**Hand-over after the visit: radio-controlled tracked carrier**

The customer keeps power-line corridors and steep woodland clear, and its own workshop builds most of its field equipment. Crews now drag timber, posts and tools by hand where no tractor fits. They want a battery-electric, radio-controlled tracked load carrier with a flat deck and a winch at the front, 40 a year.

- **Load:** 750 kg on the deck, which must take a Euro pallet (1200 x 800 mm) and keep it from sliding off. Full load up 15°, 250 kg up 30°, and turning on the spot fully laden.
- **Pace and shift:** at least 3.5 km/h; seven hours of unladen driving on one charge.
- **Soft ground:** no more than 40 kPa mean pressure, laden.
- **Winch:** 2 t on the first layer, 15 m of rope. For heavy pulls the crew will anchor the machine from behind, with straps running straight back.
- **Size:** at most 950 mm wide and 1,550 mm long, deck no higher than 500 mm, 350 kg at most for their trailer.
- **Surroundings:** rain, mud, grit and brush, -10 to +35 °C. It isn't driven through deep water. Some work is after dark, so it must light its own way.
- **Control:** crews already carry two-stick 2.4 GHz transmitters with eight channels; we supply the receiving end. The carrier must stop when radio is lost, and a person beside it must be able to stop it. With a flat battery it must still be towable, but nothing may drive while it is set for towing.
- **Upkeep:** their fitters will tension tracks and change worn running gear in the field with hand tools, without exposing the electrics.

We build machinery: machining, plate work, welding, coating and electrical assembly in house, with regular partners for castings, forgings, mouldings, rubber, extrusions, gears, heat treatment and circuit boards.

# The design

**1. What the ground asks of the drives**

I allow 310 kg for the machine, so laden it weighs 1,060 kg, or 10.4 kN. Twelve track pitches of 72 mm to a turn give a pitch radius of 137.5 mm. With rolling resistance at 10% of the weight on the slopes, each sprocket needs:

- 750 kg up 15°: 10.4 kN x (0.26 + 0.10) / 2 x 0.1375 m = about 255 N m
- 250 kg up 30°: 5.5 kN x (0.50 + 0.09) / 2 x 0.1375 m = about 220 N m
- laden turn on the spot, friction 0.7: 0.7 x 10.4 kN x 0.9 m / 4 / 0.61 m x 0.1375 m = 370 N m, with rolling resistance about 440

A 2.5 kW motor gives 8 N m at 3000 rpm, 15 at its peak. Through 40:1 at 92% that is 292 N m rated and 550 peak, at 75 rpm. Slopes fall within the rating; the laden turn borrows from the peak. The gearbox allows 350 and 560 N m.

**2. The pallet goes over the tracks**

A low bed between the tracks needs 800 + 2 x 180 = 1,160 mm, and 950 is allowed. So a narrow hull, 400 mm wide, stands between the tracks, and the deck closes it and overhangs both. The track tops reach 312 mm; the deck's underside starts at 340 and its top is at 435. Wheels 900 mm apart and 180 mm tracks give 10.4 kN / (2 x 0.18 x 0.9 m²) = 32 kPa.

**3. Two motors that don't fit side by side**

A motor with its brake is 220 mm long and a gearbox 114 mm wide, so two sets in line across need 668 mm. Even at 950 mm overall the hull would be about 544 inside. The motors therefore lie lengthwise on hypoid gearboxes at the rear, with the battery ahead of them.

Each gearbox hangs on the 35 mm drive shaft. An arm with a rubber bush takes its torque, so a welded hull's scatter can't bind the shaft. For the same reason both shaft bearings are self-aligning: the inner one locates, the outer one slides in its housing.

The sprocket sees 4 kN of drive and 3 kN of preload; I take 10 kN for shocks. The outer bearing gets 108/185 of it, 5.8 kN. At the sprocket's keyseat that bends the shaft at 5.8 kN x 77 mm / 3,570 mm³ = 125 MPa. Torque and the keyseat's notch come on top, so the fatigue strength is still to be worked out.

**4. Running gear that comes off outdoors**

Three rollers a side run on the lands outside the guide horns, without springs. Sprung bogies would add pivots to seal against grit, for little gain at walking pace.

Axles bolted through the hull would make six leaks. Instead each lies in two welded saddles, screwed from below and from outside. With the track off, a roller drops out and the hull stays shut.

The idler sits in a fork with 60 mm of travel. An M16 screw behind a six-screw access plate pushes it forward, and four M10 screws clamp it. Reversing at peak torque loads the idler with 2 x 4 + 3 = 11 kN; the clamps should hold about 4 x 27 kN x 0.14 = 15 kN, to be tested on the coated faces.

**5. Two tonnes through a 3 mm skin**

The rope pulls 19.6 kN, 232 mm above the ground. The skin alone can't take that, so the winch shelf and its two ribs pass through it and are welded to an 8 mm angle that spans the hull. At the wall, the ribs' lower edges see about 170 MPa.

Anchored from behind, the two rear lugs share the pull. The winch sits 37 mm off centre, so the left lug takes 12 kN. A beam behind the wall leads it to the sides. At 8 mm thick it would see 442 N m / 1,434 mm³ = 308 MPa at its notch, counting neither the wall nor the welded-in lug. That is within S355, but with too little to spare with people about. So the beam is 16 mm thick, which halves the stress to 154 MPa.

**6. One battery, one way to stop everything**

A separate 12 V winch battery would escape the main key. One 51.2 V, 80 Ah battery feeds both drives and the winch through a fuse, key isolator and contactor. A converter supplies 12 V for control, fan and two LED lamps in steel guards.

A stop button at the rear alone would be out of reach from the winch, so there is also one on each side of the deck, near the front. The three buttons, a stop relay on its own radio channel and a contact on each brake's release lever lie in series. Any one of them cuts the supply to contactor, brakes and winch coils, whatever the control board does. Two handles in the rear wall release the brakes for towing.

**7. Dry electrics that still breathe**

Foam seals the deck to the hull inside the deck bolts, which enter closed nuts. A filter fan in the deck floor draws air from the front strap slots; it leaves at the rear, and a closed middle rib keeps warm air from returning. With half the fan's 200 m³/h, 600 W of losses warm it by about 18 K, to 53 °C on a 35 °C day, still to be tested. Long climbs may lose more, the gearboxes alone 8% of 5 kW = 400 W; that heat must be worked out.

Leads are tied to a bar across the hull. The deck's two leads share a plug and have loops, so the deck lifts 200 mm before it is unplugged.

**8. Making 40 a year**

Dedicated tooling makes no sense for 40 to 240 of a part.

- **Hull, frames, deck:** laser-cut, folded and welded S235, 2.5 to 4 mm; tabs and slots locate the main pieces. S355 where winch, lugs and rollers pull.
- **Deck sheet:** 3 mm aluminium on 27 M6 screws, to save mass.
- **Sprockets, idlers:** 20 mm wear plate, laser cut, then bored, on turned hubs.
- **Shafts, axles, rollers:** turned; bearing seats masked when coated.
- **Bearing housings and flanges:** machined aluminium.
- **Bought:** tracks, motors, gearboxes, winch, shackles, battery, bearings, seals, switchgear.

The large sheets' edges that hands and straps meet are broken before coating; the corner ears' aren't yet, and must be.

**9. Assembly**

1. Weld hull, frames, shelf and lugs; weld deck and forks; coat.
2. Build the rollers and screw them into their saddles.
3. Bolt on the outer bearing housings. Push each shaft from inside the hull through its sprocket, and draw the journal home with its end screw.
4. Lower in the geared motors and bolt their arms.
5. Slide in forks and idlers, lever on the tracks, tension, clamp.
6. Fit rear-wall switches, battery, electrics plate and cables.
7. Bolt on winch plate and winch; hang the shackles.
8. Complete the deck, lay the gasket, bolt the deck down, screw on the sheet. Test every stop.

**10. Check against the brief**

- **Euro pallet:** fit met, 5 mm to each corner ear; the ears' hold against sliding on slopes is to be worked out.
- **750 kg, slopes:** torque met; the deck's strength, grip and tipping to be tested.
- **Laden turn:** torque met for short turns only, 440 of 550 N m, above the motors' rating; how long they bear it is to be worked out.
- **Speed:** met, 75 rpm x 0.864 m = 3.9 km/h against 3.5.
- **Seven hours:** rolling takes 3.0 kN x 0.1 x 1.08 m/s = 0.33 kW, with losses and the 12 V side about 0.5, so 4.1 kWh last some 8 h on the level; whether slopes and cells at -10 °C call for a larger battery is to be tested.
- **Ground pressure:** met, 32 kPa mean of 40.
- **Winch:** missed: at 2 t the rope has too little reserve, and the pull itself is to be tested. With the thicker rope, the motor's peak gives 555 N m at the drum / 28.5 mm = 19.5 kN, just short of 19.6 and for short pulls only, so the winch needs a stronger motor or a higher ratio; a full drum pulls about 1.3 t. Rope and mounting are to be tested at full pull. The 5 mm rope breaks at 2.5 to 3 t; it must hold 4 t, twice the pull, which takes about 7 mm. That fills (7/5)² = 2 times the room, so the drum must be about twice as wide on the same core, and winch plate and shelf must widen with it, clear of the front shackles.
- **Rear anchoring:** within yield by calculation, with straps straight back; to be tested.
- **Size:** met: 845 mm wide, or 810 + 2 x 39 = 888 over the side stops, about 1,390 long with the rope's loop, deck at 435.
- **Mass:** the aim is 285 kg, and my sum is nearer 310. Both are under 350, but the larger winch and the resistor come on top; to be weighed.
- **Rain, mud, cold:** rain and mud are to be tested; frost is missed. The battery must not be charged while frozen, so its charge port shuts below 0 °C. But the current that the motors return downhill still reaches the cells, from up to 5.5 kN x (0.50 - 0.09) x 1.08 m/s = 2.4 kW with 250 kg down 30°. The protection board may shut that out only once a braking resistor outside the hull takes it; the resistor's size, switching, place and guard against brush are to be worked out.
- **Stops, towing, lights:** provided; to be tested on each machine. So is an eight-channel receiver; the buyer must name the transmitters' protocol.
- **Field upkeep:** met for tensioning, tracks, idlers and rollers. Missed for sprockets and shaft bearings: they come off only with the drive shaft, which needs the deck off and the hull open. The sprockets must be split in halves, with the cut rim's strength and the grip of three screws to each half to be worked out; whether the bearings may wait for the workshop is a question to the buyer.

**Weak spots, still open:** the belly clears the ground by only 58 mm; the buyer must say if that will do. Without springs, shocks go straight into the frames, whose strength must be checked for them. Slack fork clamps would pass reversing loads to the tension screw and its bulkhead, which must be sized for 11 kN. The side stops stand out by 39 mm, so brush can press them and halt the machine; each needs a guard ring. The aerial sits on the rear wall, so the hull shades it ahead; range must be tried from there, and the aerial moved if it falls short.

**Open points, not yet in the model:**

- Before release: winch motor or ratio, rope, drum and mount, the drive shaft's fatigue sum, the strength of track frames, tension screws and bulkheads, the heat of long climbs and laden turns, the corner ears' edges and hold, guards for the side stops, braking resistor and the frost lock for returned current, two-part sprockets, and the buyer's answers on shaft bearings, belly clearance and the transmitters' protocol.

design.py (build123d, millimetres) builds the pieces and their assembly, and ends with product, the parts list, where each made piece names the folder of its shop programs. Its other words: bodies: what moves as one, the first standing still; joins: how the copies of a body hold; joints: a tree, each at 0 in the pose drawn; flexible: thin and springy; stops: copies that meet at the end of a range; couples: gears, screws, belts and cables; followers: pushed along until they touch; rolls: how it runs on the floor; cables: drawn only; order: each copy with the way it comes from, and how far; show: about six seconds of the product at work; slack: loose by nature, but captive; along: threaded on before the wire is fixed; carries: the load of its use; yearly: how many are made in a year; spec: the ratings, loads, sizes and flows of such a product; drives: what moves each axis; tools: tool points with their payload; unit: two parts of one bought reducer or screw; tolerances: datums, sizes and fits that matter, by piece. Part 1 of 4:

FILE: design.py
"""Remote-controlled tracked carrier with winch. +x is its left, -y its front;"left" copies come first."""

import math

from build123d import *


SIDES = (1, -1)
CHAMFER = 0.5
EDGE_BREAK = 0.4  # on the large sheets' cut edges that hands and straps meet
CLEAR = {3: 3.4, 4: 4.5, 6: 6.6, 8: 9, 10: 11, 16: 17.5}  # clearance holes
PITCH = {3: 0.5, 4: 0.7, 6: 1, 8: 1.25, 10: 1.5, 12: 1.75, 16: 2}
WASHER = {6: (6.4, 12, 1.6), 8: (8.4, 16, 1.6), 10: (10.5, 20, 2), 12: (13, 24, 2.5)}
NUT = {8: (13, 6.8), 16: (24, 14.8)}
BONDED_SEAL = (8.7, 16, 1)  # steel washer with a rubber lip, on the two M8 that pass right through into the hull
CAP_NUT = (14, 17, 13)  # closed M8 weld nut, which keeps the hull tight: flats, height, thread

# Hull
HULL_W, HULL_L, HULL_T = 400, 1160, 3
HULL_Z0, HULL_Z1, HULL_NOSE, HULL_FLANGE = 58, 337.5, 72, 36
HULL_X, HULL_Y = HULL_W / 2, HULL_L / 2
INNER_X, INNER_Y, FLOOR_Z = HULL_X - HULL_T, HULL_Y - HULL_T, HULL_Z0 + HULL_T
LID_X = 185  # outside the gasket
LID_BOLTS = [(s * LID_X, y) for s in SIDES for y in (-520, -175, 175, 520)]
LID_HOLE = 10  # wide, for the welded hull's scatter
STRIP_W, STRIP_H, STRIP_T, STRIP_Z, STRIP_BOLT = 200, 24, 3, 146, 84
LUG_X, LUG_Z, LUG_T, LUG_R, LUG_REACH = 159, 188, 10, 16, 20
TANG_L, TANG_H = 14, 20  # lugs and winch shelf pass through the skin, and are welded to what stands behind it
BACKING_Z0, BACKING_Z1, BACKING_DEPTH, BACKING_T, BACKING_R = 158, 235, 68, 8, 15
BEAM_DEPTH, BEAM_T = 44, 16  # behind the rear lugs
CROSS_T, CROSS_Z1, CROSS_NOTCH = 4, 210, (70, 60)
BELLY_RIB, BELLY_RIB_X = (10, 20), 87  # flat bar on edge, under the battery
BEARER = (17, 1060, 2.5)
BAR_Y, BAR_Z, BAR, BAR_TAB = 300, 319, (324, 24, 3), (58, 24, 8)  # cable bar: its top, its size, its tabs
BAR_SCREW_X = 150

# Track 180 x 72 x 37 on twelve-tooth wheels
TRACK_W, TRACK_PITCH, TRACK_LINKS, TEETH = 180, 72, 37, 12
TRACK_X, WHEEL_Z = 305, 156
WHEEL_Y = (TRACK_LINKS - TEETH) * TRACK_PITCH / 4
LAND_R, BAND_R, EDGE_R, LAND_HALF = 123, 139, 131, 54
HORN_GAP, HORN_W, HORN_H, TOOTH_HOLE = 26, 16, 24, 35

# Track frames
FRAME_X, FRAME_Y, FRAME_Z0, FRAME_Z1, FRAME_T = 400, 505, 63, 203, 4
FRAME_IN, FRAME_UNDER = FRAME_X - FRAME_T, FRAME_Z1 - FRAME_T
FRAME_FRONT_CUT, FRAME_REAR_CUT = 81, 56
WHEEL_SLOT, IDLER_SLOT_END, SPROCKET_SLOT_END = 46, -280, 306
TABS, TAB_L, TAB_PLAY = (-345, -115, 115, 345), 40, 0.4
ACCESS_Y, ACCESS_Z, ACCESS_L, ACCESS_H, ACCESS_T = -79, 144, 286, 92, 2
ACCESS_SCREWS = [(y, z) for y in (-130, 0, 130) for z in (-35, 35)]
ACCESS_WINDOW, ACCESS_WINDOW_Y = (94, 80), -59  # a spanner swings 34 degrees in it
WEB_Z0, BULKHEAD_Y, BULKHEAD_T, GUSSET_Y = 125, -190, 8, 290
WEB_ARCH, WEB_ARCH_R, WEB_FOOT = 120, 10, 15  # bulkhead and gusset arch over rollers and horns, on two legs

# Wheels
WHEEL_T, TIP_R, HUB_D, HUB_FLANGE_D, HUB_FLANGE_T, HUB_PCD, HUB_BOLTS = 20, 141, 60, 98, 8, 80, 6
PILOT_PLAY = 0.05
SPROCKET_HUB_L, SET_SCREW_U = 80, 27
ROLLER_BEARING, IDLER_BEARING = (20, 47, 14), (20, 47, 20.6)  # 6204-2RS; 3204-2RS, whose two rows take the side thrust of a turn
WHEEL_SEAL, WHEEL_SEAL_RING, SEAL_GAP = (28, 47, 7), (20, 28, 20), 1  # outside each bearing a lip seal runs on a hardened ring
SEAT_PRESS, SHAFT_PRESS = 0.02, 0.01  # of rings in their housings, and on their shafts
WHEEL_SEAT, RING_RELIEF = ROLLER_BEARING[1] - SEAT_PRESS, 41  # the relief clears the inner ring
ROLLER_YS, ROLLER_Z, ROLLER_L, ROLLER_GAP, ROLLER_WAIST, ROLLER_BORE, ROLLER_BOSS = (-255, 0, 255), 75, 106, 62, 27, 21, 58
ROLLER_D = 2 * (ROLLER_Z - WHEEL_Z + LAND_R)
AXLE_D, AXLE_THREAD = ROLLER_BEARING[0], 20
ROLLER_SHIM, IDLER_SHIM = (20, 28, 4), (20, 28, 2)  # packs, built up to suit the welded widths

# A roller's axle lies in two welded saddles, and is screwed to them from outside the hull; u counts outward from the track's middle
SADDLE_W, SADDLE_Z0, SADDLE_Z1, SADDLE_NOTCH, INNER_SADDLE_T, OUTER_SADDLE_T = 50, -9, 30, 20.3, 20, 10
ROLLER_AXLE_D, AXLE_U0, AXLE_U1 = AXLE_D + SHAFT_PRESS, HULL_X + 1 - TRACK_X, FRAME_IN - TRACK_X
AXLE_FLAT, AXLE_FLAT_L, AXLE_CROSS_HOLE, AXLE_SCREW_U = 8, 17, 10, HULL_X + INNER_SADDLE_T / 2 - TRACK_X
ROLLER_RING_U = AXLE_U1 - OUTER_SADDLE_T - WHEEL_SEAL_RING[2]
ROLLER_SEAT_U, ROLLER_END_U = ROLLER_RING_U - ROLLER_BEARING[2], ROLLER_RING_U + SEAL_GAP + WHEEL_SEAL[2]

# Idler forks: 60 mm of travel
TAKE_UP, SLACK = 15, 45
FORK_T, FORK_GAP, FORK_Z0, FORK_Y0, FORK_Y1, AXLE_HOLE = 12, 120, 130, -505, -290, 20.2
BAR_IN, BAR_Y0, CLAMP_U, CLAMP_YS, CLAMP_SLOT, CLAMP_RELIEF = 48, -512, 65, (-358, -313), 12, (24, 14)
GUIDE, GUIDE_Y, GUIDE_L, GUIDE_PLAY = 10, -380, 230, 0.5  # square bars that keep the fork in line
GUIDE_U = FRAME_IN - TRACK_X - GUIDE
BAR_W = GUIDE_U - GUIDE_PLAY - BAR_IN
FORK_Z1 = FRAME_UNDER - FORK_T
IDLER_AXLE_PLAY = 0.02  # 20 g7: the axle slides through the idler's rings, which its bolts then clamp
IDLER_AXLE_D, IDLER_AXLE_L = AXLE_D - IDLER_AXLE_PLAY, FORK_GAP + 2 * FORK_T - 1
IDLER_RING_U = FORK_GAP / 2 - IDLER_SHIM[2] - WHEEL_SEAL_RING[2]
IDLER_SEAT_U, IDLER_END_U = IDLER_RING_U - IDLER_BEARING[2], IDLER_RING_U + SEAL_GAP + WHEEL_SEAL[2]
IDLER_SLEEVE, SEAT_FLOAT = (20.2, 28, 2 * IDLER_SEAT_U), 0.3  # the outer seat is deeper, so the axle's bolts clamp the sleeve and not the balls
TENSION_SCREW = 140  # its head lies behind the access plate
LOCK_NUT_TRAVEL = FORK_Y1 + TENSION_SCREW - BULKHEAD_Y - BULKHEAD_T / 2 - NUT[16][1]
AXLE_WASHER_D, AXLE_WASHER_T = 32, 10

# Drive shaft, along x. Both bearings align themselves; the inner one locates the shaft, and the outer one is fast on it and slides in its housing
SHAFT_D, SHAFT_X0, SHAFT_X1, COLLAR_D, JOURNAL_D, SLIDE_PLAY = 35, 100, 390, 42, 25, 0.03
JOURNAL_PRESS, HOUSING_PLAY, SEAL_OVERSIZE = 0.015, 0.015, 0.2  # 25 m6 and 52 H7 for the 22205; the rubber jacket of a DIN 3760 seal
END_PLATE, END_PLATE_RIM, END_PLATE_GAP = (26, 6.5), (30, 2.5), 1  # diameter and height of each; it stands clear of the shaft's end
END_SCREW_L, END_SCREW_HEAD, JOURNAL_THREAD = 30, 17.92, 25  # ISO 10642 M8
INNER_BEARING, INNER_BEARING_X, INNER_SEAL, INNER_SEAL_RING = (35, 72, 28), 183, (42, 55, 7), (35, 42, 20)
OUTER_BEARING, OUTER_SEAL, OUTER_SEAL_RING, END_FLOAT = (25, 52, 18), (30, 52, 7), (25, 30, 17), 1.5
END_PLATE_X = SHAFT_X1 + END_PLATE_GAP
OUTER_BEARING_X = END_PLATE_X - OUTER_BEARING[2]
INNER_RING_X, OUTER_RING_X = INNER_BEARING_X + INNER_BEARING[2], OUTER_BEARING_X - OUTER_SEAL_RING[2]
SHAFT_CLIP, SHAFT_GROOVE = (33, 40, 1.5), 1.6  # DIN 471 35 x 1.5
BORE_CLIP, BORE_GROOVE = (63, 75, 2.5), 2.65  # DIN 472 72 x 2.5
FLANGE_X0, FLANGE_X1, FLANGE_D, FLANGE_T, FLANGE_BOSS, SPIGOT_D, SPIGOT_PLAY = 176, 222, 140, 12, 92, 82, 0.4
FLANGE_RELIEF, FLANGE_LIP, FLANGE_SCREWS = 64, 48, [(a * 52, b * 28) for a in SIDES for b in SIDES]
FLANGE_O_RING, FLANGE_GROOVE = (90, 3.5), (89.6, 100, 2.7)  # bore and cord; inside, outside, depth
HOUSING_W, HOUSING_T, HOUSING_R, HOUSING_BOLTS, HOUSING_THREAD, HOUSING_RELIEF = 68, 34, 9, 50, 16, (44, 1)
HOUSING_X, HOUSING_PILOT, HOUSING_PILOT_H = FRAME_IN - HOUSING_T, 34, 3.5
CAP_T, CAP_SEAT, CAP_BORE, CAP_SKIRT, CAP_PRESS = 1.5, 31, 28, 4, 0.05  # the end plate goes in through the cap's seat
KEY, KEY_DEPTH, KEYWAY_TOP, GEAR_KEY_X = (10, 8, 70), 5, 20.8, 138  # DIN 6885 A

# Size 75 hypoid gearbox: it hangs on the shaft, and an arm with a rubber bush takes its torque
GEARBOX_X, GEARBOX_FACE, GEARBOX_HALF, GEARBOX_PILOT, GEARBOX_PCD, GEARBOX_THREAD, RATIO = 107, 57, 60, 95, 115, 16, 40
HOLLOW_D, HOLLOW_END, HOLLOW_SCREW = 50, 69, 64.5
INPUT_Z, MOTOR_Y, MOTOR_FLANGE, MOTOR_FLANGE_T, MOTOR_PCD, MOTOR_PILOT = 48, 150, 130, 12, 145, 110
MOTOR_R, MOTOR_L, BRAKE_L, MOTOR_KEY = 60, 175, 45, (6, 6, 28)
TERMINAL_BOX, TERMINAL_TOP, LEVER_AT = (54, 38, 40), 94, 25
ARM_T, ARM_R, ARM_EYE, ARM_EYE_R, ARM_NOTCH = 6, 68, (-190, -62), 24, 20
BUSH, ANCHOR_W, ANCHOR_T = (13, 30, 20), 40, 20
ARM_X = GEARBOX_X + GEARBOX_FACE + ARM_T / 2

# Deck: a Euro pallet of 1200 x 800 lies between the ears
DECK_X, DECK_Y, DECK_Z, SHEET_T, DECK_T, END_T = 405, 605, 435, 3, 2.5, 4
DECK_Z0, DECK_KNEE, DECK_FLAT, DECK_FLANGE = 340, 385, 245, 35
DECK_Z1, TUB_Y = DECK_Z - SHEET_T, DECK_Y - END_T
SLOT_YS, SLOT_Z, SLOT_L, SLOT_H = (-460, -230, 0, 230, 460), 407, 82, 23
STRINGER_XS, STRINGER_W, STRINGER_H, STRINGER_SCREWS = (-255, 0, 255), 40, 25, (-585, -360, 0, 360, 585)
EDGE_SCREWS = [(s * 385, y) for s in SIDES for y in (-585, -360, -105, 105, 360, 585)]
DECK_SCREWS = EDGE_SCREWS + [(x, y) for x in STRINGER_XS for y in STRINGER_SCREWS]
CLINCH_HOLE, CLINCH_SHANK, BLIND_NUT = 8.7, 0.9, (13, 11)  # the closed ones' height and thread
EAR_T, EAR_W, EAR_H, EAR_LEAN, EAR_HOLE, EAR_HOLE_Z, EAR_SKIRT, EAR_BOLT, EAR_BOLT_Z = 4, 41, 70, 12, 24, 51, 49, 27, 408
GASKET_T, GASKET_W, GASKET_X = 4, 10, 175  # closed-cell foam, squeezed to the bearers' 2.5
DECK_PLUG = (0, -515)
SIDE_STOP_Y = -530  # between the front corner brackets and the first strap slots
# Cooling air comes in by the deck's front slots, is blown down over the controllers, passes motors and gearboxes, and leaves by the rear slots
VENT_YS, VENT_HOLE, VENT_W, VENT_T, VENT_H = (-345, 345), 110, 150, 3, 58
VENT_SCREWS = [(a * 62, b * 62) for a in SIDES for b in SIDES]
RIB_YS = [y for y in SLOT_YS if y]

# Lamps and their guards
LAMP_X, LAMP_Y, LAMP_L, LAMP_DEPTH, LAMP_H, LAMP_FOOT, LAMP_SCREW_Y = 176, -642, 152, 34, 33, 4, -628
GUARD_W, GUARD_DEPTH, GUARD_RAIL, GUARD_T, GUARD_Z0, GUARD_Z1, GUARD_BAR = 184, 70, 10, 4, 372, 419, 36
LAMP_Z = GUARD_Z0 + GUARD_T + LAMP_FOOT + LAMP_H / 2
GROMMET_HOLE = 9

# Winch
WINCH_X, WINCH_Y, WINCH_Z = 37, -652, 260
WINCH_FEET = (124, 76.2)  # the 4.88 x 3 inch bolt pattern of narrow-drum ATV winches
SHELF_Z, SHELF_T, SHELF_W, SHELF_R, SHELF_DEPTH, RIB_X, RIB_T, RIB_H, RIB_REACH = 198, 6, 148, 20, 147, 25, 8, 30, 142
SHELF_TANGS = [(0, 24), (52, 28), (-52, 28)]  # middle and width
SHELF_BOLTS = [(x, -60) for x in (-40, 0, 40)]  # hold the plate down close behind the fairlead
PLATE_T, PLATE_R, PLATE_Y0, PLATE_FRONT, PLATE_W, PLATE_TOP = 6, 10, -588, -735, 152, 256
SHIELD_X0, SHIELD_FRONT, SHIELD_KNEE, SHIELD_TOP, SHIELD_SLOT = -166, -740, 240, 277, 14
SHIELD_NOTCH = (38, 99)  # from its rear corner, so that the shackle swings up through it
SHIELD_SLOTS = [-151 + 30 * k for k in range(4)]
FAIRLEAD_Z, FAIRLEAD_T, FAIRLEAD_BOLTS = 232, 20, 124
WINCH_FOOT = WINCH_Z - SHELF_Z - PLATE_T
WINCH_BOLTS = [(a * WINCH_FEET[0] / 2, b * WINCH_FEET[1] / 2) for a in SIDES for b in SIDES]
DRUM_HALF, DRUM_R, ROPE_D, ROPE_R, TIE_Y, TIE_Z, TIE_BOSS, WINCH_RATIO = 40, 48, 5, 43, 45, 46, 15, 153
FOOT_BOLT_U = WINCH_FEET[0] / 2 - DRUM_HALF - 0.5  # from the inner face of a drum support
WRAP_U, WRAP_W, WRAPS = 2, 10, 3  # the turns of the chafing sleeve
GLAND_XS = (-110, -145)
SHACKLE_BOW, SHACKLE_R, SHACKLE_DROOP = 33, 19, (25, 65, 80, 80)
HOOK_AT, HOOK_YAW, HOOK_R, HOOK_REACH = (157, -651, 156), 72, 23.5, 70

# Battery and electrics
RAIL = (40, 4)
BATTERY, BATTERY_Y, BATTERY_Z = (280, 520, 160), -215, 90  # 29 above the belly, which may dent
BATTERY_RODS = [(a * 149, BATTERY_Y + b * 242) for a in SIDES for b in SIDES]  # their weld nuts stop the battery sideways
RAIL_Y, BATTERY_ROD = BATTERY[1] / 2 + RAIL[1] + 1, 190
PAD_T, PAD_FITTED, PAD_Y = 6, 4, 180  # self-adhesive foam
TRAY, TRAY_T, TRAY_Z0 = (324, BATTERY[1]), 6, BATTERY_Z + BATTERY[2] + PAD_FITTED
TRAY_Z = TRAY_Z0 + TRAY_T
FOOT_T = 4
UNITS = {  # on the electrics plate: places, foot, screw holes, case, studs
    "Motor controller": ([(92, -60), (-92, -60)], (100, 150), [(a * 43, b * 68) for a in SIDES for b in SIDES], (84, 122, 38), [(0, 45), (0, -40)]),
    "Main contactor": ([(0, -85)], (56, 84), [(0, -35), (0, 35)], (54, 56, 38), [(0, 15), (0, -15)]),
    "Minus post": ([(0, -15)], (56, 28), [(-21, 0), (21, 0)], (26, 26, 38), [(0, 0)]),
    "Converter": ([(122, -215)], (64, 104), [(0, -46), (0, 46)], (62, 78, 32), []),
    "Receiver": ([(-138, -190)], (30, 70), [(0, -29), (0, 29)], (28, 44, 20), []),
    "Stop relay": ([(-138, -262)], (30, 60), [(0, -24), (0, 24)], (28, 36, 24), []),
    "Winch contactor": ([(-82, -335)], (108, 64), [(-47, 0), (47, 0)], (80, 62, 42), [(a * 25, b * 15) for a in SIDES for b in SIDES]),
    "Winch breaker": ([(78, -305)], (76, 64), [(-31, 0), (31, 0)], (48, 62, 42), [(0, -15), (0, 15)]),
}
STUD_D, STUD_H = 8, 14
BOARD, BOARD_R, BOARD_AT, STANDOFF_H = (160, 84, 1.6), 3, (-15, -208), 8
BOARD_HOLES = [(x, b * 37) for x in (-75, 0, 75) for b in SIDES]
BOARD_Z = TRAY_Z + STANDOFF_H
PLUGS = {"right brake": (-62, 26), "winch": (-45, 26), "contactor": (-25, 26), "left brake": (-8, 26), "stop": (10, 26), "deck": (27, 26), "usb": (44, 26), "supply": (61, 26),
         "receiver": (-62, -33), "right throttle": (-44, -33), "left throttle": (52, -33)}  # pin 1 of each
PANEL_Z = 303
PANEL = {"Stop button": (0, 295, 22), "Isolator": (0, 215, 22), "Battery gauge": (158, PANEL_Z, 29), "USB socket": (58, PANEL_Z, 29), "Charge socket": (-58, PANEL_Z, 22),
         "Aerial": (-158, PANEL_Z, 12), "Fuse holder": (58, 255, 12), "Left brake handle": (GEARBOX_X, PANEL_Z, 12), "Right brake handle": (-GEARBOX_X, PANEL_Z, 12)}  # rear wall: x, z, thread
PANEL_PLAY = 0.5
PANEL_SEAL, PANEL_SEAL_FITTED = 1.2, 1  # flat rubber washers

UP = (Align.CENTER, Align.CENTER, Align.MIN)
DOWN = (Align.CENTER, Align.CENTER, Align.MAX)


def folded(points, t, r=None):
    """Section of a folded sheet. The points run anticlockwise along its outside; r is the inside radius."""
    r, line = r or t, [Vector(*p) for p in points]
    left = [(b - a).normalized().rotate(Axis.Z, 90) for a, b in zip(line, line[1:])]
    inside = [p + (m + n) * (t / (1 + m.dot(n))) for p, m, n in zip(line, left[:1] + left, left + left[-1:])]
    with BuildSketch() as section:
        with BuildLine():
            FilletPolyline(*line, radius=r + t)
            FilletPolyline(*inside, radius=r)
            Line(line[0], inside[0])
            Line(line[-1], inside[-1])
        make_face()
    return section.sketch


def outline(points, radius=0):
    """A flat face through the points, its corners rounded."""
    if sum(a[0] * b[1] - a[1] * b[0] for a, b in zip(points, points[1:] + points[:1])) < 0:
        points = points[::-1]
    with BuildSketch() as face:
        Polygon(*points, align=None)
        if radius:
            fillet(face.vertices(), radius)
    return face.sketch


def half_section(points):
    """(radius, z) points as a face to revolve about z."""
    return Plane.XZ * outline(points)


def both_halves(points):
    return points + [(-x, y) for x, y in reversed(points)]


def circle_of(diameter, count, start=0):
    return [(diameter / 2 * math.cos(a), diameter / 2 * math.sin(a)) for a in (math.radians(start + 360 * k / count) for k in range(count))]


def tapped_end(size, depth, z, way):
    """Half section of a blind tapped hole that enters at z, with its lead-in, core hole and drill point."""
    r, core, drilled = size / 2, (size - PITCH[size]) / 2, depth + 3 * PITCH[size]
    return half_section([(x, z + way * h) for x, h in [(0, 0), (r + 1, 0), (r, 1 / math.tan(math.radians(30))), (r, depth), (core, depth), (core, drilled), (0, drilled + 0.6 * core)]])


def rims(part, *rings):
    """The round edges about z at these (diameter, z)."""
    return [e for e in part.edges().filter_by(GeomType.CIRCLE) if any(abs(e.radius - d / 2) < 0.001 and (e.arc_center - Vector(0, 0, z)).length < 0.001 for d, z in rings)]


def face_at(part, axis, level):
    """The largest face across this axis at this level."""
    return part.faces().filter_by(axis).filter_by_position(axis, level - 0.01, level + 0.01).sort_by(SortBy.AREA)[-1]


# ---------------------------------------------------------------- hull

HULL_SECTION = [(-HULL_Y, HULL_Z1), (-HULL_Y, HULL_Z0 + HULL_NOSE), (HULL_NOSE - HULL_Y, HULL_Z0), (HULL_Y - HULL_NOSE, HULL_Z0), (HULL_Y, HULL_Z0 + HULL_NOSE), (HULL_Y, HULL_Z1)]
GEARBOX_HOLES = circle_of(GEARBOX_PCD, 8)
ARM_BOLTS = GEARBOX_HOLES[:2] + GEARBOX_HOLES[3:]  # the place at the top is left to the set screw's key
HOUSING_SCREWS = [(a * HOUSING_BOLTS / 2, b * HOUSING_BOLTS / 2) for a in SIDES for b in SIDES]
RIB_Z = SHELF_Z - SHELF_T - RIB_H
LUG_SLOTS = [(s * LUG_X, LUG_Z, LUG_T, TANG_H) for s in SIDES]  # x, z, width, height
SHELF_SLOTS = [(WINCH_X + x, SHELF_Z - SHELF_T / 2, w, SHELF_T) for x, w in SHELF_TANGS]
RIB_SLOTS = [(WINCH_X + s * RIB_X, RIB_Z + RIB_H / 2, RIB_T, RIB_H) for s in SIDES]


def slots(spots):
    """The openings for tangs of these places and sizes."""
    with BuildSketch() as openings:
        for x, z, width, height in spots:
            with Locations((x, z)):
                Rectangle(width + TAB_PLAY, height + TAB_PLAY)
    return openings.sketch


def make_hull_tub():
    lip, relief_z, ear_z = HULL_X - HULL_FLANGE - 0.5, HULL_Z1 - 2.5 * HULL_T, HULL_Z1 - HULL_T - 0.2
    with BuildPart() as tub:
        extrude(Plane.YZ * folded([(HULL_FLANGE - HULL_Y, HULL_Z1), *HULL_SECTION, (HULL_Y - HULL_FLANGE, HULL_Z1)], HULL_T), INNER_X, both=True)
        for s in SIDES:  # the sides' flanges lie over the corners of the end walls
            extrude(Plane.XZ * outline([(s * lip, relief_z), (s * HULL_X, relief_z), (s * HULL_X, HULL_Z1), (s * lip, HULL_Z1)]), HULL_Y, both=True, mode=Mode.SUBTRACT)
            ear = outline([(s * x, z) for x, z in [(lip + HULL_T, relief_z), (INNER_X, relief_z), (INNER_X, ear_z - HULL_T), (INNER_X - HULL_T, ear_z), (lip + HULL_T, ear_z)]])
            for y in (INNER_Y, -HULL_Y):
                extrude(Plane.XZ.offset(y) * ear, HULL_T)
        with BuildSketch(Plane.XZ.offset(HULL_Y)):
            with Locations(*[(s * STRIP_BOLT, STRIP_Z) for s in SIDES]):
                Circle(CLEAR[8] / 2)
            with Locations(*[(x, WINCH_Z) for x in GLAND_XS]):
                Circle((16 + PANEL_PLAY) / 2)
            add(slots(LUG_SLOTS + SHELF_SLOTS + RIB_SLOTS))
        extrude(amount=-HULL_T, mode=Mode.SUBTRACT)
        with BuildSketch(Plane.XZ.offset(-HULL_Y)):  # switches and sockets
            for x, z, d in PANEL.values():
                with Locations((x, z)):
                    Circle((d + PANEL_PLAY) / 2)
            add(slots(LUG_SLOTS))
        extrude(amount=HULL_T, mode=Mode.SUBTRACT)
    return tub.part


def raw_hull_side():  # as cut and folded, before its edges are broken
    with BuildPart() as side:
        extrude(Plane.XZ * folded([(HULL_X, HULL_Z0), (HULL_X, HULL_Z1), (HULL_X - HULL_FLANGE, HULL_Z1)], HULL_T), HULL_Y, both=True)
        extrude(Plane.YZ * outline(HULL_SECTION), HULL_X, mode=Mode.INTERSECT)
        with BuildSketch(Plane.YZ.offset(INNER_X)):
            with Locations((WHEEL_Y, WHEEL_Z)):
                Circle((SPIGOT_D + SPIGOT_PLAY) / 2)
                with Locations(*FLANGE_SCREWS):
                    Circle(CLEAR[8] / 2)
            with Locations(*[(y, FRAME_Z1 - FRAME_T / 2) for y in TABS]):
                Rectangle(TAB_L + TAB_PLAY, FRAME_T + TAB_PLAY)
        extrude(amount=HULL_T, mode=Mode.SUBTRACT)
        with Locations(*[(x, y, HULL_Z1) for x, y in LID_BOLTS if x > 0]):
            Hole(CLEAR[8] / 2, HULL_T)
    return side.part


def make_left_hull_side():
    with BuildPart() as side:
        add(raw_hull_side())
        chamfer(face_at(side, Axis.X, HULL_X).outer_wire().edges().sort_by(Axis.Z)[:-1], EDGE_BREAK)  # runs on over the fold
    return side.part


def make_right_hull_side():
    return mirror(make_left_hull_side(), Plane.YZ)


def raw_track_frame():  # as cut and folded
    with BuildPart() as frame:
        extrude(Plane.XZ * folded([(FRAME_X, FRAME_Z0), (FRAME_X, FRAME_Z1), (HULL_X, FRAME_Z1)], FRAME_T), FRAME_Y, both=True)
        with Locations(*[(HULL_X - HULL_T / 2, y, FRAME_Z1) for y in TABS]):
            Box(HULL_T, TAB_L, FRAME_T, align=DOWN)
        with BuildSketch(Plane.YZ.offset(FRAME_IN)):
            for y, cut in ((-FRAME_Y, FRAME_FRONT_CUT), (FRAME_Y, FRAME_REAR_CUT)):
                with Locations((y, FRAME_Z0)):
                    RegularPolygon(cut, 4)
            with Locations(*[(y, ROLLER_Z) for y in ROLLER_YS]):
                Circle(CLEAR[8] / 2)
            with Locations((WHEEL_Y, WHEEL_Z)):
                Circle((HOUSING_PILOT + SPIGOT_PLAY) / 2)
                with Locations(*HOUSING_SCREWS):
                    Circle(CLEAR[8] / 2)
            with Locations((ACCESS_Y, ACCESS_Z)):
                with Locations((ACCESS_WINDOW_Y, 0)):
                    RectangleRounded(*ACCESS_WINDOW, 6)
                with Locations(*ACCESS_SCREWS):
                    Circle(CLINCH_HOLE / 2)
        extrude(amount=FRAME_T, mode=Mode.SUBTRACT)
        with BuildSketch(Plane.XY.offset(FRAME_UNDER)):
            for y, end in ((-FRAME_Y, IDLER_SLOT_END), (FRAME_Y, SPROCKET_SLOT_END)):
                with Locations((TRACK_X, y)):
                    RectangleRounded(WHEEL_SLOT, 2 * abs(y - end), 6)
            play = (CLAMP_SLOT - 10) / 2
            y0, y1 = CLAMP_YS[0] - TAKE_UP + play, CLAMP_YS[1] + SLACK - play  # the ends stop the fork's screws
            with Locations(*[(TRACK_X + s * CLAMP_U, (y0 + y1) / 2) for s in SIDES]):
                SlotCenterToCenter(y1 - y0, CLAMP_SLOT, rotation=90)
        extrude(amount=FRAME_T, mode=Mode.SUBTRACT)
    return frame.part


def make_left_track_frame():
    with BuildPart() as frame:
        add(raw_track_frame())
        outside, inside, top = (face_at(frame, axis, level).outer_wire().edges() for axis, level in ((Axis.X, FRAME_X), (Axis.X, FRAME_IN), (Axis.Z, FRAME_Z1)))
        chamfer([*outside.sort_by(Axis.Z)[:-1], *inside.sort_by(Axis.Z)[:3], *top.filter_by_position(Axis.X, HULL_X + 1, FRAME_IN - FRAME_T - 1)], EDGE_BREAK)
    return frame.part


def make_right_track_frame():
    return mirror(make_left_track_frame(), Plane.YZ)


def frame_web(t):
    """A plate across a track frame, about the tension rod's axis. Its legs lead the frame's moment from the outer wall into the hull's floor."""
    x0, x1, z0, z1, corner = HULL_X - TRACK_X, FRAME_IN - TRACK_X, WEB_Z0 - WHEEL_Z, FRAME_UNDER - WHEEL_Z, FRAME_T + 2
    inner, outer = FLOOR_Z - WHEEL_Z, FRAME_Z0 + FRAME_T - WHEEL_Z
    legs = [(x0, inner), (x0 + WEB_FOOT, inner), (-WEB_ARCH / 2, z0), (WEB_ARCH / 2, z0), (x1 - WEB_FOOT, outer), (x1, outer)]
    with BuildPart() as web:
        extrude(Plane.XZ * outline(legs + [(x1, z1 - corner), (x1 - corner, z1), (x0, z1)]), t / 2, both=True)
        fillet(web.edges().filter_by(Axis.Y).filter_by_position(Axis.Z, z0 - 1, z0 + 1), WEB_ARCH_R)
    return web.part


def make_bulkhead():
    with BuildPart() as bulkhead:
        add(frame_web(BULKHEAD_T))
        with Locations(Plane.XZ):
            Hole(CLEAR[16] / 2)
    return bulkhead.part


def make_frame_gusset():
    return frame_web(FRAME_T)


def saddle(t):
    """About the roller's axis, y up; the axle is laid in from below and carries the saddle on its top."""
    x, lead = SADDLE_NOTCH / 2, 2
    crown = ROLLER_AXLE_D / 2 - x
    with BuildPart() as block:
        with BuildSketch():
            add(outline(both_halves([(SADDLE_W / 2, SADDLE_Z0), (SADDLE_W / 2, SADDLE_Z1)]), 4))
            add(outline(both_halves([(x + lead, SADDLE_Z0), (x, SADDLE_Z0 + lead), (x, crown)])), mode=Mode.SUBTRACT)
            with Locations((0, crown)):
                Circle(x, mode=Mode.SUBTRACT)
        extrude(amount=t / 2, both=True)
    return block.part


def make_inner_saddle():
    with BuildPart() as block:
        add(saddle(INNER_SADDLE_T))
        with Locations(Plane.XZ):
            Hole(8 / 2)
    return block.part


def make_outer_saddle():
    return saddle(OUTER_SADDLE_T)


def make_fork_guide():
    with BuildPart() as guide:
        Box(GUIDE, GUIDE_L, GUIDE)
    return guide.part


def make_anchor_block():  # holds the torque arm's bush; about its screw, y up
    foot = FLOOR_Z - WHEEL_Z - ARM_EYE[1]
    with BuildPart() as block:
        with BuildSketch() as plan:
            add(outline(both_halves([(ANCHOR_W / 2, foot), (ANCHOR_W / 2, ANCHOR_W / 2)])))
            fillet(plan.vertices().group_by(Axis.Y)[-1], 8)
        extrude(amount=ANCHOR_T / 2, both=True)
        Hole(12 / 2)
    return block.part


def make_belly_rib():
    with BuildPart() as rib:
        Box(BELLY_RIB[0], 2 * RAIL_Y, BELLY_RIB[1])
    return rib.part


def make_access_plate():
    with BuildPart() as plate:
        with BuildSketch():
            RectangleRounded(ACCESS_L, ACCESS_H, 5)
            with Locations(*ACCESS_SCREWS):
                Circle(CLEAR[6] / 2, mode=Mode.SUBTRACT)
        extrude(amount=ACCESS_T)
    return plate.part


def make_nose_strip():
    with BuildPart() as strip:
        with BuildSketch():
            RectangleRounded(STRIP_W, STRIP_H, 5)
            with GridLocations(2 * STRIP_BOLT, 0, 2, 1):
                Circle(CLEAR[8] / 2, mode=Mode.SUBTRACT)
        extrude(amount=STRIP_T)
    return strip.part


def make_shackle_lug():
    with BuildPart() as lug:
        with BuildSketch():
            Circle(LUG_R)
            Rectangle(LUG_REACH, 2 * LUG_R, align=(Align.MIN, Align.CENTER))
            Rectangle(LUG_REACH + TANG_L, TANG_H, align=(Align.MIN, Align.CENTER))
            Circle(CLEAR[10] / 2, mode=Mode.SUBTRACT)
        extrude(amount=LUG_T / 2, both=True)
    return lug.part


def make_winch_shelf():
    with BuildPart() as shelf:
        with BuildSketch() as plan:
            with Locations((0, -HULL_Y - WINCH_Y)):
                Rectangle(SHELF_W, SHELF_DEPTH, align=(Align.CENTER, Align.MAX))
            fillet(plan.vertices().group_by(Axis.Y)[0], SHELF_R)
            for x, width in SHELF_TANGS:
                with Locations((x, -HULL_Y - WINCH_Y)):
                    Rectangle(width, TANG_L, align=(Align.CENTER, Align.MIN))
            with Locations(*WINCH_BOLTS, *SHELF_BOLTS):
                Circle(CLEAR[8] / 2, mode=Mode.SUBTRACT)
        extrude(amount=-SHELF_T)
    return shelf.part


def make_backing_angle():  # leads the winch's and the front lugs' pull into the hull's sides
    with BuildPart() as angle:
        extrude(Plane.YZ * folded([(BACKING_DEPTH, BACKING_Z1 - BACKING_Z0), (0, BACKING_Z1 - BACKING_Z0), (0, 0)], BACKING_T, BACKING_R), INNER_X, both=True)
        with BuildSketch(Plane.XZ):
            with Locations((0, -BACKING_Z0)):
                add(slots(LUG_SLOTS + SHELF_SLOTS + [(x, z - height / 2, width, 2 * height) for x, z, width, height in RIB_SLOTS]))  # the ribs' run out below
        extrude(amount=-BACKING_T, mode=Mode.SUBTRACT)
    return angle.part


def make_nose_rib():  # carries the winch shelf, and runs on through the skin and the backing angle down to the hull's nose
    top, foot = BACKING_Z1 - BACKING_T - BACKING_Z0, HULL_Z0 + HULL_NOSE + HULL_T * math.tan(math.radians(22.5)) - BACKING_Z0
    corner, z0, z1, tip = BACKING_R + 1, RIB_Z - BACKING_Z0, RIB_Z + RIB_H - BACKING_Z0, -HULL_T - RIB_REACH
    inside = [(0, z0), (0, foot + HULL_T), (HULL_T, foot - HULL_T), (BACKING_DEPTH, foot - BACKING_DEPTH), (BACKING_DEPTH, top), (BACKING_T + corner, top), (BACKING_T, top - corner), (BACKING_T, z1)]
    with BuildPart() as rib:
        extrude(Plane.YZ * outline(inside + [(tip, z1), (tip, z1 - RIB_T), (-RIB_H, z0)]), RIB_T / 2, both=True)
    return rib.part


def make_lug_beam():  # leads the rear lugs' pull into the hull's sides
    with BuildPart() as beam:
        with BuildSketch():
            Rectangle(2 * INNER_X, BEAM_DEPTH, align=(Align.CENTER, Align.MAX))
            add(slots([(s * LUG_X, 0, LUG_T, 2 * (TANG_L - HULL_T)) for s in SIDES]), mode=Mode.SUBTRACT)
        extrude(amount=-BEAM_T)
    return beam.part


def make_cross_plate():  # takes the track frames' thrust across the hull; the notch clears the battery's terminals
    height = CROSS_Z1 - FLOOR_Z
    with BuildPart() as plate:
        with BuildSketch(Plane.XZ):
            add(outline(both_halves([(INNER_X - 6, 0), (INNER_X, 6), (INNER_X, height)])))
            with Locations((0, height)):
                RectangleRounded(CROSS_NOTCH[0], 2 * CROSS_NOTCH[1], 12, mode=Mode.SUBTRACT)
        extrude(amount=CROSS_T / 2, both=True)
    return plate.part


def make_deck_bearer():  # the deck is screwed down on it, outside the gasket
    with BuildPart() as bearer:
        with BuildSketch():
            RectangleRounded(*BEARER[:2], 2)
            with Locations(*[(0, y) for x, y in LID_BOLTS if x > 0]):
                Circle(CLEAR[8] / 2, mode=Mode.SUBTRACT)
        extrude(amount=BEARER[2])
    return bearer.part


def make_cable_bar():
    with BuildPart() as bar:
        with BuildSketch():
            RectangleRounded(*BAR[:2], 4)
            with GridLocations(2 * BAR_SCREW_X, 0, 2, 1):
                SlotOverall(10, CLEAR[6], mode=Mode.SUBTRACT)
            with GridLocations(20, 0, 14, 1):  # for cable ties
                Circle(3, mode=Mode.SUBTRACT)
        extrude(amount=BAR[2])
    return bar.part


def make_cable_bar_tab():  # about the top of its root
    with BuildPart() as tab:
        Box(*BAR_TAB, align=(Align.MAX, Align.CENTER, Align.MAX))
        with Locations((BAR_SCREW_X - INNER_X, 0)):
            Hole(6 / 2)
    return tab.part


def make_winch_plate():
    """Base, fairlead flange and slotted motor shield in one, about the foot of the winch's middle."""
    y0, front, top = PLATE_Y0 - WINCH_Y, PLATE_FRONT - WINCH_Y, PLATE_TOP - SHELF_Z
    shield, knee, shield_top = SHIELD_FRONT - WINCH_Y, SHIELD_KNEE - SHELF_Z, SHIELD_TOP - SHELF_Z
    x0, x1 = SHIELD_X0 - WINCH_X, -PLATE_W / 2 - PLATE_T
    slope = Plane((0, shield + knee, 0), x_dir=(1, 0, 0), z_dir=(0, 1, 1))
    with BuildPart() as plate:
        extrude(Plane.YZ * folded([(front, top), (front, 0), (y0, 0)], PLATE_T, PLATE_R), PLATE_W / 2, both=True)
        extrude(Plane.YZ.offset(x0) * folded([(shield, shield_top), (shield, knee), (shield + knee, 0), (y0, 0)], PLATE_T), x1 - x0, dir=(1, 0, 0))
        with Locations((x1, y0, 0)):  # ends at the relief between the two flanges
            Box(PLATE_T, y0 - shield - knee - 2 * PLATE_T, PLATE_T, align=(Align.MIN, Align.MAX, Align.MIN))
        with BuildSketch():
            with Locations((x0, y0)):
                RectangleRounded(2 * SHIELD_NOTCH[0], 2 * SHIELD_NOTCH[1], 10)
        extrude(amount=PLATE_T, mode=Mode.SUBTRACT)
        fillet([e for e in plate.edges().filter_by(Axis.Y) if abs(e.length - PLATE_T) < 0.01 and e.center().Z > top - 1], 7)
        with Locations(*[(x, y, PLATE_T) for x, y in WINCH_BOLTS + SHELF_BOLTS]):
            Hole(CLEAR[8] / 2, PLATE_T)
        with BuildSketch(Plane.XZ.offset(-front)):
            with Locations((0, FAIRLEAD_Z - SHELF_Z)):
                SlotOverall(90, 22)
                with GridLocations(FAIRLEAD_BOLTS, 0, 2, 1):
                    Circle(CLEAR[8] / 2)
        extrude(amount=-PLATE_T, mode=Mode.SUBTRACT)
        with BuildSketch(Plane.XZ.offset(-shield)):  # each slot runs through the knee
            with Locations(*[(x - WINCH_X, knee) for x in SHIELD_SLOTS]):
                SlotOverall(2 * (shield_top - knee - 9), SHIELD_SLOT, rotation=90)
        extrude(amount=-3 * PLATE_T, mode=Mode.SUBTRACT)
        with BuildSketch(slope):
            with Locations(*[(x - WINCH_X, -knee * math.sqrt(2)) for x in SHIELD_SLOTS]):
                SlotOverall(2 * (knee * math.sqrt(2) - 13), SHIELD_SLOT, rotation=90)
        extrude(amount=2 * PLATE_T, mode=Mode.SUBTRACT)
    return plate.part


def make_battery_rail():
    w, t = RAIL
    with BuildPart() as rail:
        extrude(Plane.YZ * outline([(0, 0), (w, 0), (w, t), (t, t), (t, w), (0, w)]), INNER_X, both=True)
    return rail.part


def make_battery_pad():
    with BuildPart() as pad:
        with BuildSketch():
            RectangleRounded(BATTERY[0] - 20, 30, 3)
        extrude(amount=PAD_T)
    return pad.part


UNIT_SCREWS = [(x + a, y + b) for places, _, holes, _, _ in UNITS.values() for x, y in places for a, b in holes]
STANDOFFS = [(BOARD_AT[0] + x, BOARD_AT[1] + y) for x, y in BOARD_HOLES]


def make_electrics_plate():  # holds the battery down, and passes the controllers' heat to the fan's air
    with BuildPart() as plate:
        with BuildSketch():
            RectangleRounded(*TRAY, 8)
            for spots, d in ((BATTERY_RODS, CLEAR[8]), (UNIT_SCREWS, 4), (STANDOFFS, 3)):
                with Locations(*[(x, y - BATTERY_Y) for x, y in spots]):
                    Circle(d / 2, mode=Mode.SUBTRACT)
        extrude(amount=TRAY_T)
    return plate.part


def make_control_board():
    with BuildPart() as board:
        with BuildSketch():
            RectangleRounded(*BOARD[:2], BOARD_R)
            with Locations(*BOARD_HOLES):
                Circle(3.2 / 2, mode=Mode.SUBTRACT)
        extrude(amount=BOARD[2])
    return board.part


def make_hull_gasket():
    width, length = 2 * GASKET_X, HULL_L - 4 * HULL_T
    with BuildPart() as gasket:
        with BuildSketch():
            RectangleRounded(width, length, 3)
            RectangleRounded(width - 2 * GASKET_W, length - 2 * GASKET_W, 3, mode=Mode.SUBTRACT)
        extrude(amount=GASKET_T)
    return gasket.part


# ---------------------------------------------------------------- deck

DECK_SLOPE = (DECK_KNEE - DECK_Z0) / (DECK_X - DECK_FLAT)

def raw_deck_tub():  # as cut and folded
    half = [(DECK_FLAT, DECK_Z0), (DECK_X, DECK_KNEE), (DECK_X, DECK_Z1), (DECK_X - DECK_FLANGE, DECK_Z1)]
    with BuildPart() as tub:
        extrude(Plane.XZ * folded([(-x, z) for x, z in reversed(half)] + half, DECK_T), TUB_Y, both=True)
        for x in (DECK_X - DECK_T, -DECK_X):
            with BuildSketch(Plane.YZ.offset(x)):
                with Locations(*[(y, SLOT_Z) for y in SLOT_YS]):
                    SlotOverall(SLOT_L, SLOT_H)
                with Locations((SIDE_STOP_Y, SLOT_Z)):
                    Circle((22 + PANEL_PLAY) / 2)
                with Locations(*[(s * (DECK_Y - EAR_BOLT), EAR_BOLT_Z) for s in SIDES]):
                    Circle(CLEAR[8] / 2)
            extrude(amount=DECK_T, mode=Mode.SUBTRACT)
        with Locations(*[(x, y, DECK_Z1) for x, y in EDGE_SCREWS]):
            Hole(CLINCH_HOLE / 2, DECK_T)
        with BuildSketch(Plane.XY.offset(DECK_Z0)):
            with Locations(*LID_BOLTS):
                Circle(LID_HOLE / 2)
            with Locations(DECK_PLUG):
                Circle((22 + PANEL_PLAY) / 2)
            with Locations(*[(0, y) for y in VENT_YS]):
                Circle(VENT_HOLE / 2)
                with Locations(*VENT_SCREWS):
                    Circle(CLINCH_HOLE / 2)
            with GridLocations(2 * (DECK_FLAT - 22), SLOT_YS[1] - SLOT_YS[0], 2, len(SLOT_YS) + 1):  # drains outside the hull
                Circle(4)
        extrude(amount=DECK_T, mode=Mode.SUBTRACT)
    return tub.part


def make_deck_tub():
    with BuildPart() as tub:
        add(raw_deck_tub())
        walls = [face_at(tub, Axis.X, s * x) for s in SIDES for x in (DECK_X, DECK_X - DECK_T)]
        chamfer([edge for wall in walls for slot in wall.inner_wires() if slot.length > SLOT_L for edge in slot.edges()], EDGE_BREAK)
    return tub.part


def raw_deck_end():  # as cut
    x = DECK_X - EAR_T  # the corner stays open for the weld, inside the bracket's bend
    with BuildPart() as end:
        extrude(Plane.XZ * outline(both_halves([(DECK_FLAT, DECK_Z0), (x, DECK_KNEE - EAR_T * DECK_SLOPE), (x, DECK_Z1)]), 2), END_T / 2, both=True)
        with Locations(*[Plane.XZ * Pos(s * (DECK_X - EAR_BOLT), EAR_BOLT_Z) for s in SIDES]):
            Hole(CLEAR[8] / 2)
    return end.part


def raw_front_deck_end():  # as cut
    with BuildPart() as end:
        add(raw_deck_end())
        with Locations(*[Plane.XZ * Pos(s * LAMP_X, LAMP_Z) for s in SIDES]):
            Hole(GROMMET_HOLE / 2)
    return end.part


def make_rear_deck_end():
    with BuildPart() as end:
        add(raw_deck_end())
        chamfer(end.faces().sort_by(Axis.Y)[-1].outer_wire().edges(), EDGE_BREAK)
    return end.part


def make_front_deck_end():
    with BuildPart() as end:
        add(raw_front_deck_end())
        chamfer(end.faces().sort_by(Axis.Y)[0].outer_wire().edges(), EDGE_BREAK)
    return end.part


def make_deck_baffle():  # the middle rib, closed so that the warm air doesn't return to the fan
    x, z0, lip = DECK_X - DECK_T - 0.2, DECK_Z0 + DECK_T, DECK_X - DECK_FLANGE - 1
    knee, under = z0 + (x - DECK_FLAT) * DECK_SLOPE + 0.3, DECK_Z1 - DECK_T - 4.5  # passes under the clinch nuts
    with BuildPart() as rib:
        with BuildSketch(Plane.XZ):
            add(outline(both_halves([(DECK_FLAT - 1, z0), (x - 3, knee - 3 * DECK_SLOPE), (x, knee + 3), (x, under), (lip, under), (lip, DECK_Z1)])))
            with Locations(*[(u, DECK_Z1) for u in STRINGER_XS]):
                Rectangle(STRINGER_W + TAB_PLAY, 2 * STRINGER_H, mode=Mode.SUBTRACT)
            with Locations(*[(s * (DECK_X - 25), SLOT_Z) for s in SIDES]):  # a strap's hook goes in here, behind the slot
                Circle(11, mode=Mode.SUBTRACT)
        extrude(amount=DECK_T / 2, both=True)
    return rib.part


def make_deck_rib():
    with BuildPart() as rib:
        add(make_deck_baffle())
        with BuildSketch(Plane.XZ):
            with Locations(*[(s * STRINGER_XS[2] / 2, DECK_KNEE + 2) for s in SIDES]):
                SlotOverall(170, 50)
        extrude(amount=DECK_T, both=True, mode=Mode.SUBTRACT)
    return rib.part


def make_deck_stringer():
    x = STRINGER_W / 2
    with BuildPart() as stringer:
        extrude(Plane.XZ * folded([(x, -STRINGER_H), (x, 0), (-x, 0), (-x, -STRINGER_H)], DECK_T), TUB_Y, both=True)
        with Locations(*[(0, y) for y in STRINGER_SCREWS]):
            Hole(CLINCH_HOLE / 2, DECK_T)
    return stringer.part


def raw_deck_sheet():  # as cut
    with BuildPart() as sheet:
        with BuildSketch():
            RectangleRounded(2 * DECK_X - 4, 2 * DECK_Y - 4, 4)
            with Locations(*DECK_SCREWS):
                Circle(7.5 / 2, mode=Mode.SUBTRACT)  # wide, for the welded frame's scatter
        extrude(amount=SHEET_T)
    return sheet.part


def make_deck_sheet():
    with BuildPart() as sheet:
        add(raw_deck_sheet())
        chamfer(sheet.faces().sort_by(Axis.Z)[-1].outer_wire().edges(), EDGE_BREAK)
    return sheet.part


def make_corner_bracket():
    """About the top of the deck's corner, the deck lying toward -x and -y."""
    t, lean, root = EAR_T, math.radians(EAR_LEAN), 5
    far, length = -t - 1 - EAR_W, (EAR_H - root) / math.cos(lean)
    flat = Plane((0, 0, root), x_dir=(0, 1, 0), z_dir=(math.cos(lean), 0, -math.sin(lean)))
    with BuildPart() as ear:
        extrude(Plane.XZ * folded([(length * math.sin(lean), EAR_H), (0, root), (0, 0)], t), EAR_W)
        fillet([e for e in ear.edges() if abs(e.length - t) < 0.01 and e.center().Z > EAR_H - t], 8)
        with Locations(flat * Pos(-EAR_W / 2, (EAR_HOLE_Z - root) / math.cos(lean))):
            Hole(EAR_HOLE / 2)
    leaning = Pos(0, -t - 1) * ear.part
    with BuildPart() as bracket:
        extrude(folded([(t, far), (t, t), (far, t)], t), EAR_SKIRT, dir=(0, 0, -1))
        add([leaning, mirror(leaning, Plane((0, 0, 0), z_dir=(1, -1, 0)), mode=Mode.PRIVATE)])
        with Locations(Plane.YZ * Pos(-EAR_BOLT, EAR_BOLT_Z - DECK_Z), Plane.XZ * Pos(-EAR_BOLT, EAR_BOLT_Z - DECK_Z)):
            Hole(CLEAR[8] / 2, t)
    return bracket.part


def make_upper_guard_rail():
    with BuildPart() as rail:
        with BuildSketch():
            RectangleRounded(GUARD_W, 2 * GUARD_DEPTH, 10)
            RectangleRounded(GUARD_W - 2 * GUARD_RAIL, 2 * (GUARD_DEPTH - GUARD_RAIL), 4, mode=Mode.SUBTRACT)
            Rectangle(GUARD_W, GUARD_DEPTH, align=(Align.CENTER, Align.MAX), mode=Mode.INTERSECT)
        extrude(amount=GUARD_T)
    return rail.part


def make_lower_guard_rail():
    with BuildPart() as rail:
        add(make_upper_guard_rail())
        with BuildSketch():  # the tongue that carries the lamp
            Rectangle(30, GUARD_DEPTH, align=(Align.CENTER, Align.MAX))
        extrude(amount=GUARD_T)
        with Locations((0, LAMP_SCREW_Y + DECK_Y)):
            Hole(CLEAR[6] / 2)
    return rail.part


def make_guard_bar():
    with BuildPart() as bar:
        Box(GUARD_T, GUARD_RAIL, GUARD_Z1 - GUARD_Z0 - GUARD_T, align=UP)
    return bar.part


# ---------------------------------------------------------------- running gear: z is the axis, pointing outward

def wheel_web(rim_r):
    """The six windows, the bolt holes and the bore that sprocket and idler share."""
    with BuildSketch() as windows:
        Circle(rim_r)
        Circle(HUB_FLANGE_D / 2 + 3, mode=Mode.SUBTRACT)
        with PolarLocations(0, HUB_BOLTS // 2, angular_range=180):
            Rectangle(2 * TIP_R, 16, mode=Mode.SUBTRACT)
        fillet(windows.vertices(), 9)
        Circle(HUB_D / 2)
        with PolarLocations(HUB_PCD / 2, HUB_BOLTS):
            Circle(CLEAR[8] / 2)
    return windows.sketch


def make_sprocket():
    root, flank = 17.5, math.tan(math.radians(28))  # half the seat of a track insert
    reach = TIP_R + 5 - LAND_R
    with BuildPart() as sprocket:
        with BuildSketch() as plan:
            Circle(TIP_R)
            with PolarLocations(LAND_R, TEETH, 180 / TEETH):
                add(outline([(0, -root), (reach, -root - reach * flank), (reach, root + reach * flank), (0, root)]), mode=Mode.SUBTRACT)
            fillet([v for v in plan.vertices() if math.hypot(v.X, v.Y) < TIP_R - 1], 8)
            add(wheel_web(LAND_R - 17), mode=Mode.SUBTRACT)
        extrude(amount=WHEEL_T / 2, both=True)
        chamfer(rims(sprocket, (HUB_D, -WHEEL_T / 2)), CHAMFER)
    return sprocket.part


def make_idler():
    with BuildPart() as idler:
        with BuildSketch():
            Circle(LAND_R)
            add(wheel_web(LAND_R - 17), mode=Mode.SUBTRACT)
        extrude(amount=WHEEL_T / 2, both=True)
        chamfer(rims(idler, (HUB_D, -WHEEL_T / 2)), CHAMFER)
    return idler.part


def hub_blank(length):
    d, z1 = HUB_D - PILOT_PLAY, -WHEEL_T / 2
    with BuildPart() as hub:
        Cylinder(d / 2, length)
        with Locations((0, 0, z1)):
            Cylinder(HUB_FLANGE_D / 2, HUB_FLANGE_T, align=DOWN)
        chamfer(rims(hub, (d, length / 2), (d, -length / 2), (HUB_FLANGE_D, z1), (HUB_FLANGE_D, z1 - HUB_FLANGE_T)), CHAMFER)
        with PolarLocations(HUB_PCD / 2, HUB_BOLTS):
            Hole(8 / 2)
    return hub.part


def make_sprocket_hub():  # it stands against the shaft's collar, and two set screws bear on its key
    with BuildPart() as hub:
        add(hub_blank(SPROCKET_HUB_L))
        Hole(SHAFT_D / 2)
        chamfer(rims(hub, *[(SHAFT_D, s * SPROCKET_HUB_L / 2) for s in SIDES]), 2 * CHAMFER)
        Box(KEYWAY_TOP, KEY[0], SPROCKET_HUB_L, align=(Align.MIN, Align.CENTER, Align.CENTER), mode=Mode.SUBTRACT)
        with Locations(*[Plane.YZ * Pos(0, s * SET_SCREW_U) for s in SIDES]):
            Cylinder(8 / 2, HUB_D, align=UP, mode=Mode.SUBTRACT)
    return hub.part


def make_idler_hub():
    with BuildPart() as hub:
        add(hub_blank(2 * IDLER_END_U))
        Hole(RING_RELIEF / 2)
        for z, way in ((IDLER_SEAT_U - SEAT_FLOAT, UP), (-IDLER_SEAT_U, DOWN)):
            with Locations((0, 0, z)):
                Cylinder(WHEEL_SEAT / 2, IDLER_END_U, align=way, mode=Mode.SUBTRACT)
        chamfer(rims(hub, *[(WHEEL_SEAT, s * IDLER_END_U) for s in SIDES]), CHAMFER)
    return hub.part


def make_roller():
    with BuildPart() as roller:
        Cylinder(ROLLER_D / 2, ROLLER_L)
        Cylinder(ROLLER_BOSS / 2, 2 * ROLLER_END_U)
        Cylinder(ROLLER_D / 2, ROLLER_GAP, mode=Mode.SUBTRACT)
        Cylinder(ROLLER_WAIST / 2, ROLLER_GAP)
        Hole(ROLLER_BORE / 2)
        for d, floor in ((WHEEL_SEAT, ROLLER_SEAT_U), (RING_RELIEF, ROLLER_SEAT_U - 1)):
            with Locations(*[(0, 0, s * (ROLLER_END_U + floor) / 2) for s in SIDES]):
                Cylinder(d / 2, ROLLER_END_U - floor, mode=Mode.SUBTRACT)
        chamfer(rims(roller, *[(ROLLER_D, s * z / 2) for s in SIDES for z in (ROLLER_L, ROLLER_GAP)]), 3 * CHAMFER)
        chamfer(rims(roller, *[(d, s * ROLLER_END_U) for s in SIDES for d in (WHEEL_SEAT, ROLLER_BOSS)]), CHAMFER)
    return roller.part


def make_roller_axle():  # y is up
    with BuildPart() as axle:
        with Locations((0, 0, AXLE_U0)):
            Cylinder(ROLLER_AXLE_D / 2, AXLE_U1 - AXLE_U0, align=UP)
        chamfer(axle.edges().filter_by(GeomType.CIRCLE), CHAMFER)
        revolve(tapped_end(8, AXLE_THREAD, AXLE_U1, -1), mode=Mode.SUBTRACT)
        with Locations((0, -AXLE_FLAT, AXLE_U0)):
            Box(AXLE_D, AXLE_D, AXLE_FLAT_L, align=(Align.CENTER, Align.MAX, Align.MIN), mode=Mode.SUBTRACT)
        with Locations(Plane.XZ * Pos(0, AXLE_SCREW_U)):
            Hole(AXLE_CROSS_HOLE / 2)
    return axle.part


def make_idler_axle():
    with BuildPart() as axle:
        Cylinder(IDLER_AXLE_D / 2, IDLER_AXLE_L)
        chamfer(axle.edges().filter_by(GeomType.CIRCLE), CHAMFER)
        for s in SIDES:
            revolve(tapped_end(10, AXLE_THREAD, s * IDLER_AXLE_L / 2, -s), mode=Mode.SUBTRACT)
    return axle.part


def make_idler_sleeve():
    bore, outside, length = IDLER_SLEEVE
    with BuildPart() as tube:
        Cylinder(outside / 2, length, align=UP)
        Hole(bore / 2)
        chamfer(tube.edges().filter_by(GeomType.CIRCLE), 0.3)
    return tube.part


SHAFT_L, SHAFT_SLIDE, CLIP_Z = SHAFT_X1 - SHAFT_X0, SHAFT_D - SLIDE_PLAY, INNER_BEARING_X - SHAFT_X0
SHAFT_STEPS = [(d, x - SHAFT_X0) for d, x in (  # diameter and end of each: gearbox, inner bearing and seal ring, collar, hub, outer seal ring and bearing
    (SHAFT_SLIDE, INNER_BEARING_X - SHAFT_GROOVE), (SHAFT_D + SHAFT_PRESS, INNER_RING_X + INNER_SEAL_RING[2]), (COLLAR_D, TRACK_X - SPROCKET_HUB_L / 2),
    (SHAFT_SLIDE, OUTER_RING_X), (JOURNAL_D + JOURNAL_PRESS, SHAFT_X1))]
KEYSEATS = [GEAR_KEY_X - SHAFT_X0, TRACK_X - SHAFT_X0]


def make_drive_shaft():
    starts = [0] + [z for _, z in SHAFT_STEPS]
    with BuildPart() as shaft:
        revolve(half_section([(0, 0), *[(d / 2, z) for (d, end), start in zip(SHAFT_STEPS, starts) for z in (start, end)], (0, SHAFT_L)]))
        chamfer(rims(shaft, (SHAFT_SLIDE, 0), SHAFT_STEPS[3], SHAFT_STEPS[4]), 2 * CHAMFER)
        chamfer(rims(shaft, (COLLAR_D, starts[2]), SHAFT_STEPS[2]), CHAMFER)
        with BuildSketch(Plane.XY.offset(CLIP_Z)):
            Circle(COLLAR_D / 2)
            Circle(SHAFT_CLIP[0] / 2, mode=Mode.SUBTRACT)
        extrude(amount=-SHAFT_GROOVE, mode=Mode.SUBTRACT)
        with BuildSketch(Plane.YZ.offset(SHAFT_SLIDE / 2 - KEY_DEPTH)):
            with Locations(*[(0, z) for z in KEYSEATS]):
                SlotOverall(KEY[2], KEY[0], rotation=90)
        extrude(amount=KEY_DEPTH, mode=Mode.SUBTRACT)
        revolve(tapped_end(8, JOURNAL_THREAD, SHAFT_L, -1), mode=Mode.SUBTRACT)
    return shaft.part


def make_journal_end_plate():  # its screw draws the journal into the bearing, and clamps the inner ring against the seal ring
    (boss, height), (rim, rim_t) = END_PLATE, END_PLATE_RIM
    with BuildPart() as plate:
        Cylinder(rim / 2, rim_t, align=UP)
        Cylinder(boss / 2, height, align=UP)
        chamfer(rims(plate, (rim, 0), END_PLATE), CHAMFER)
        with Locations((0, 0, height)):
            CounterSinkHole(CLEAR[8] / 2, END_SCREW_HEAD / 2, counter_sink_angle=90)
    return plate.part


def make_axle_washer():
    with BuildPart() as washer:
        Cylinder(AXLE_WASHER_D / 2, AXLE_WASHER_T, align=UP)
        Hole(CLEAR[10] / 2)
    return washer.part
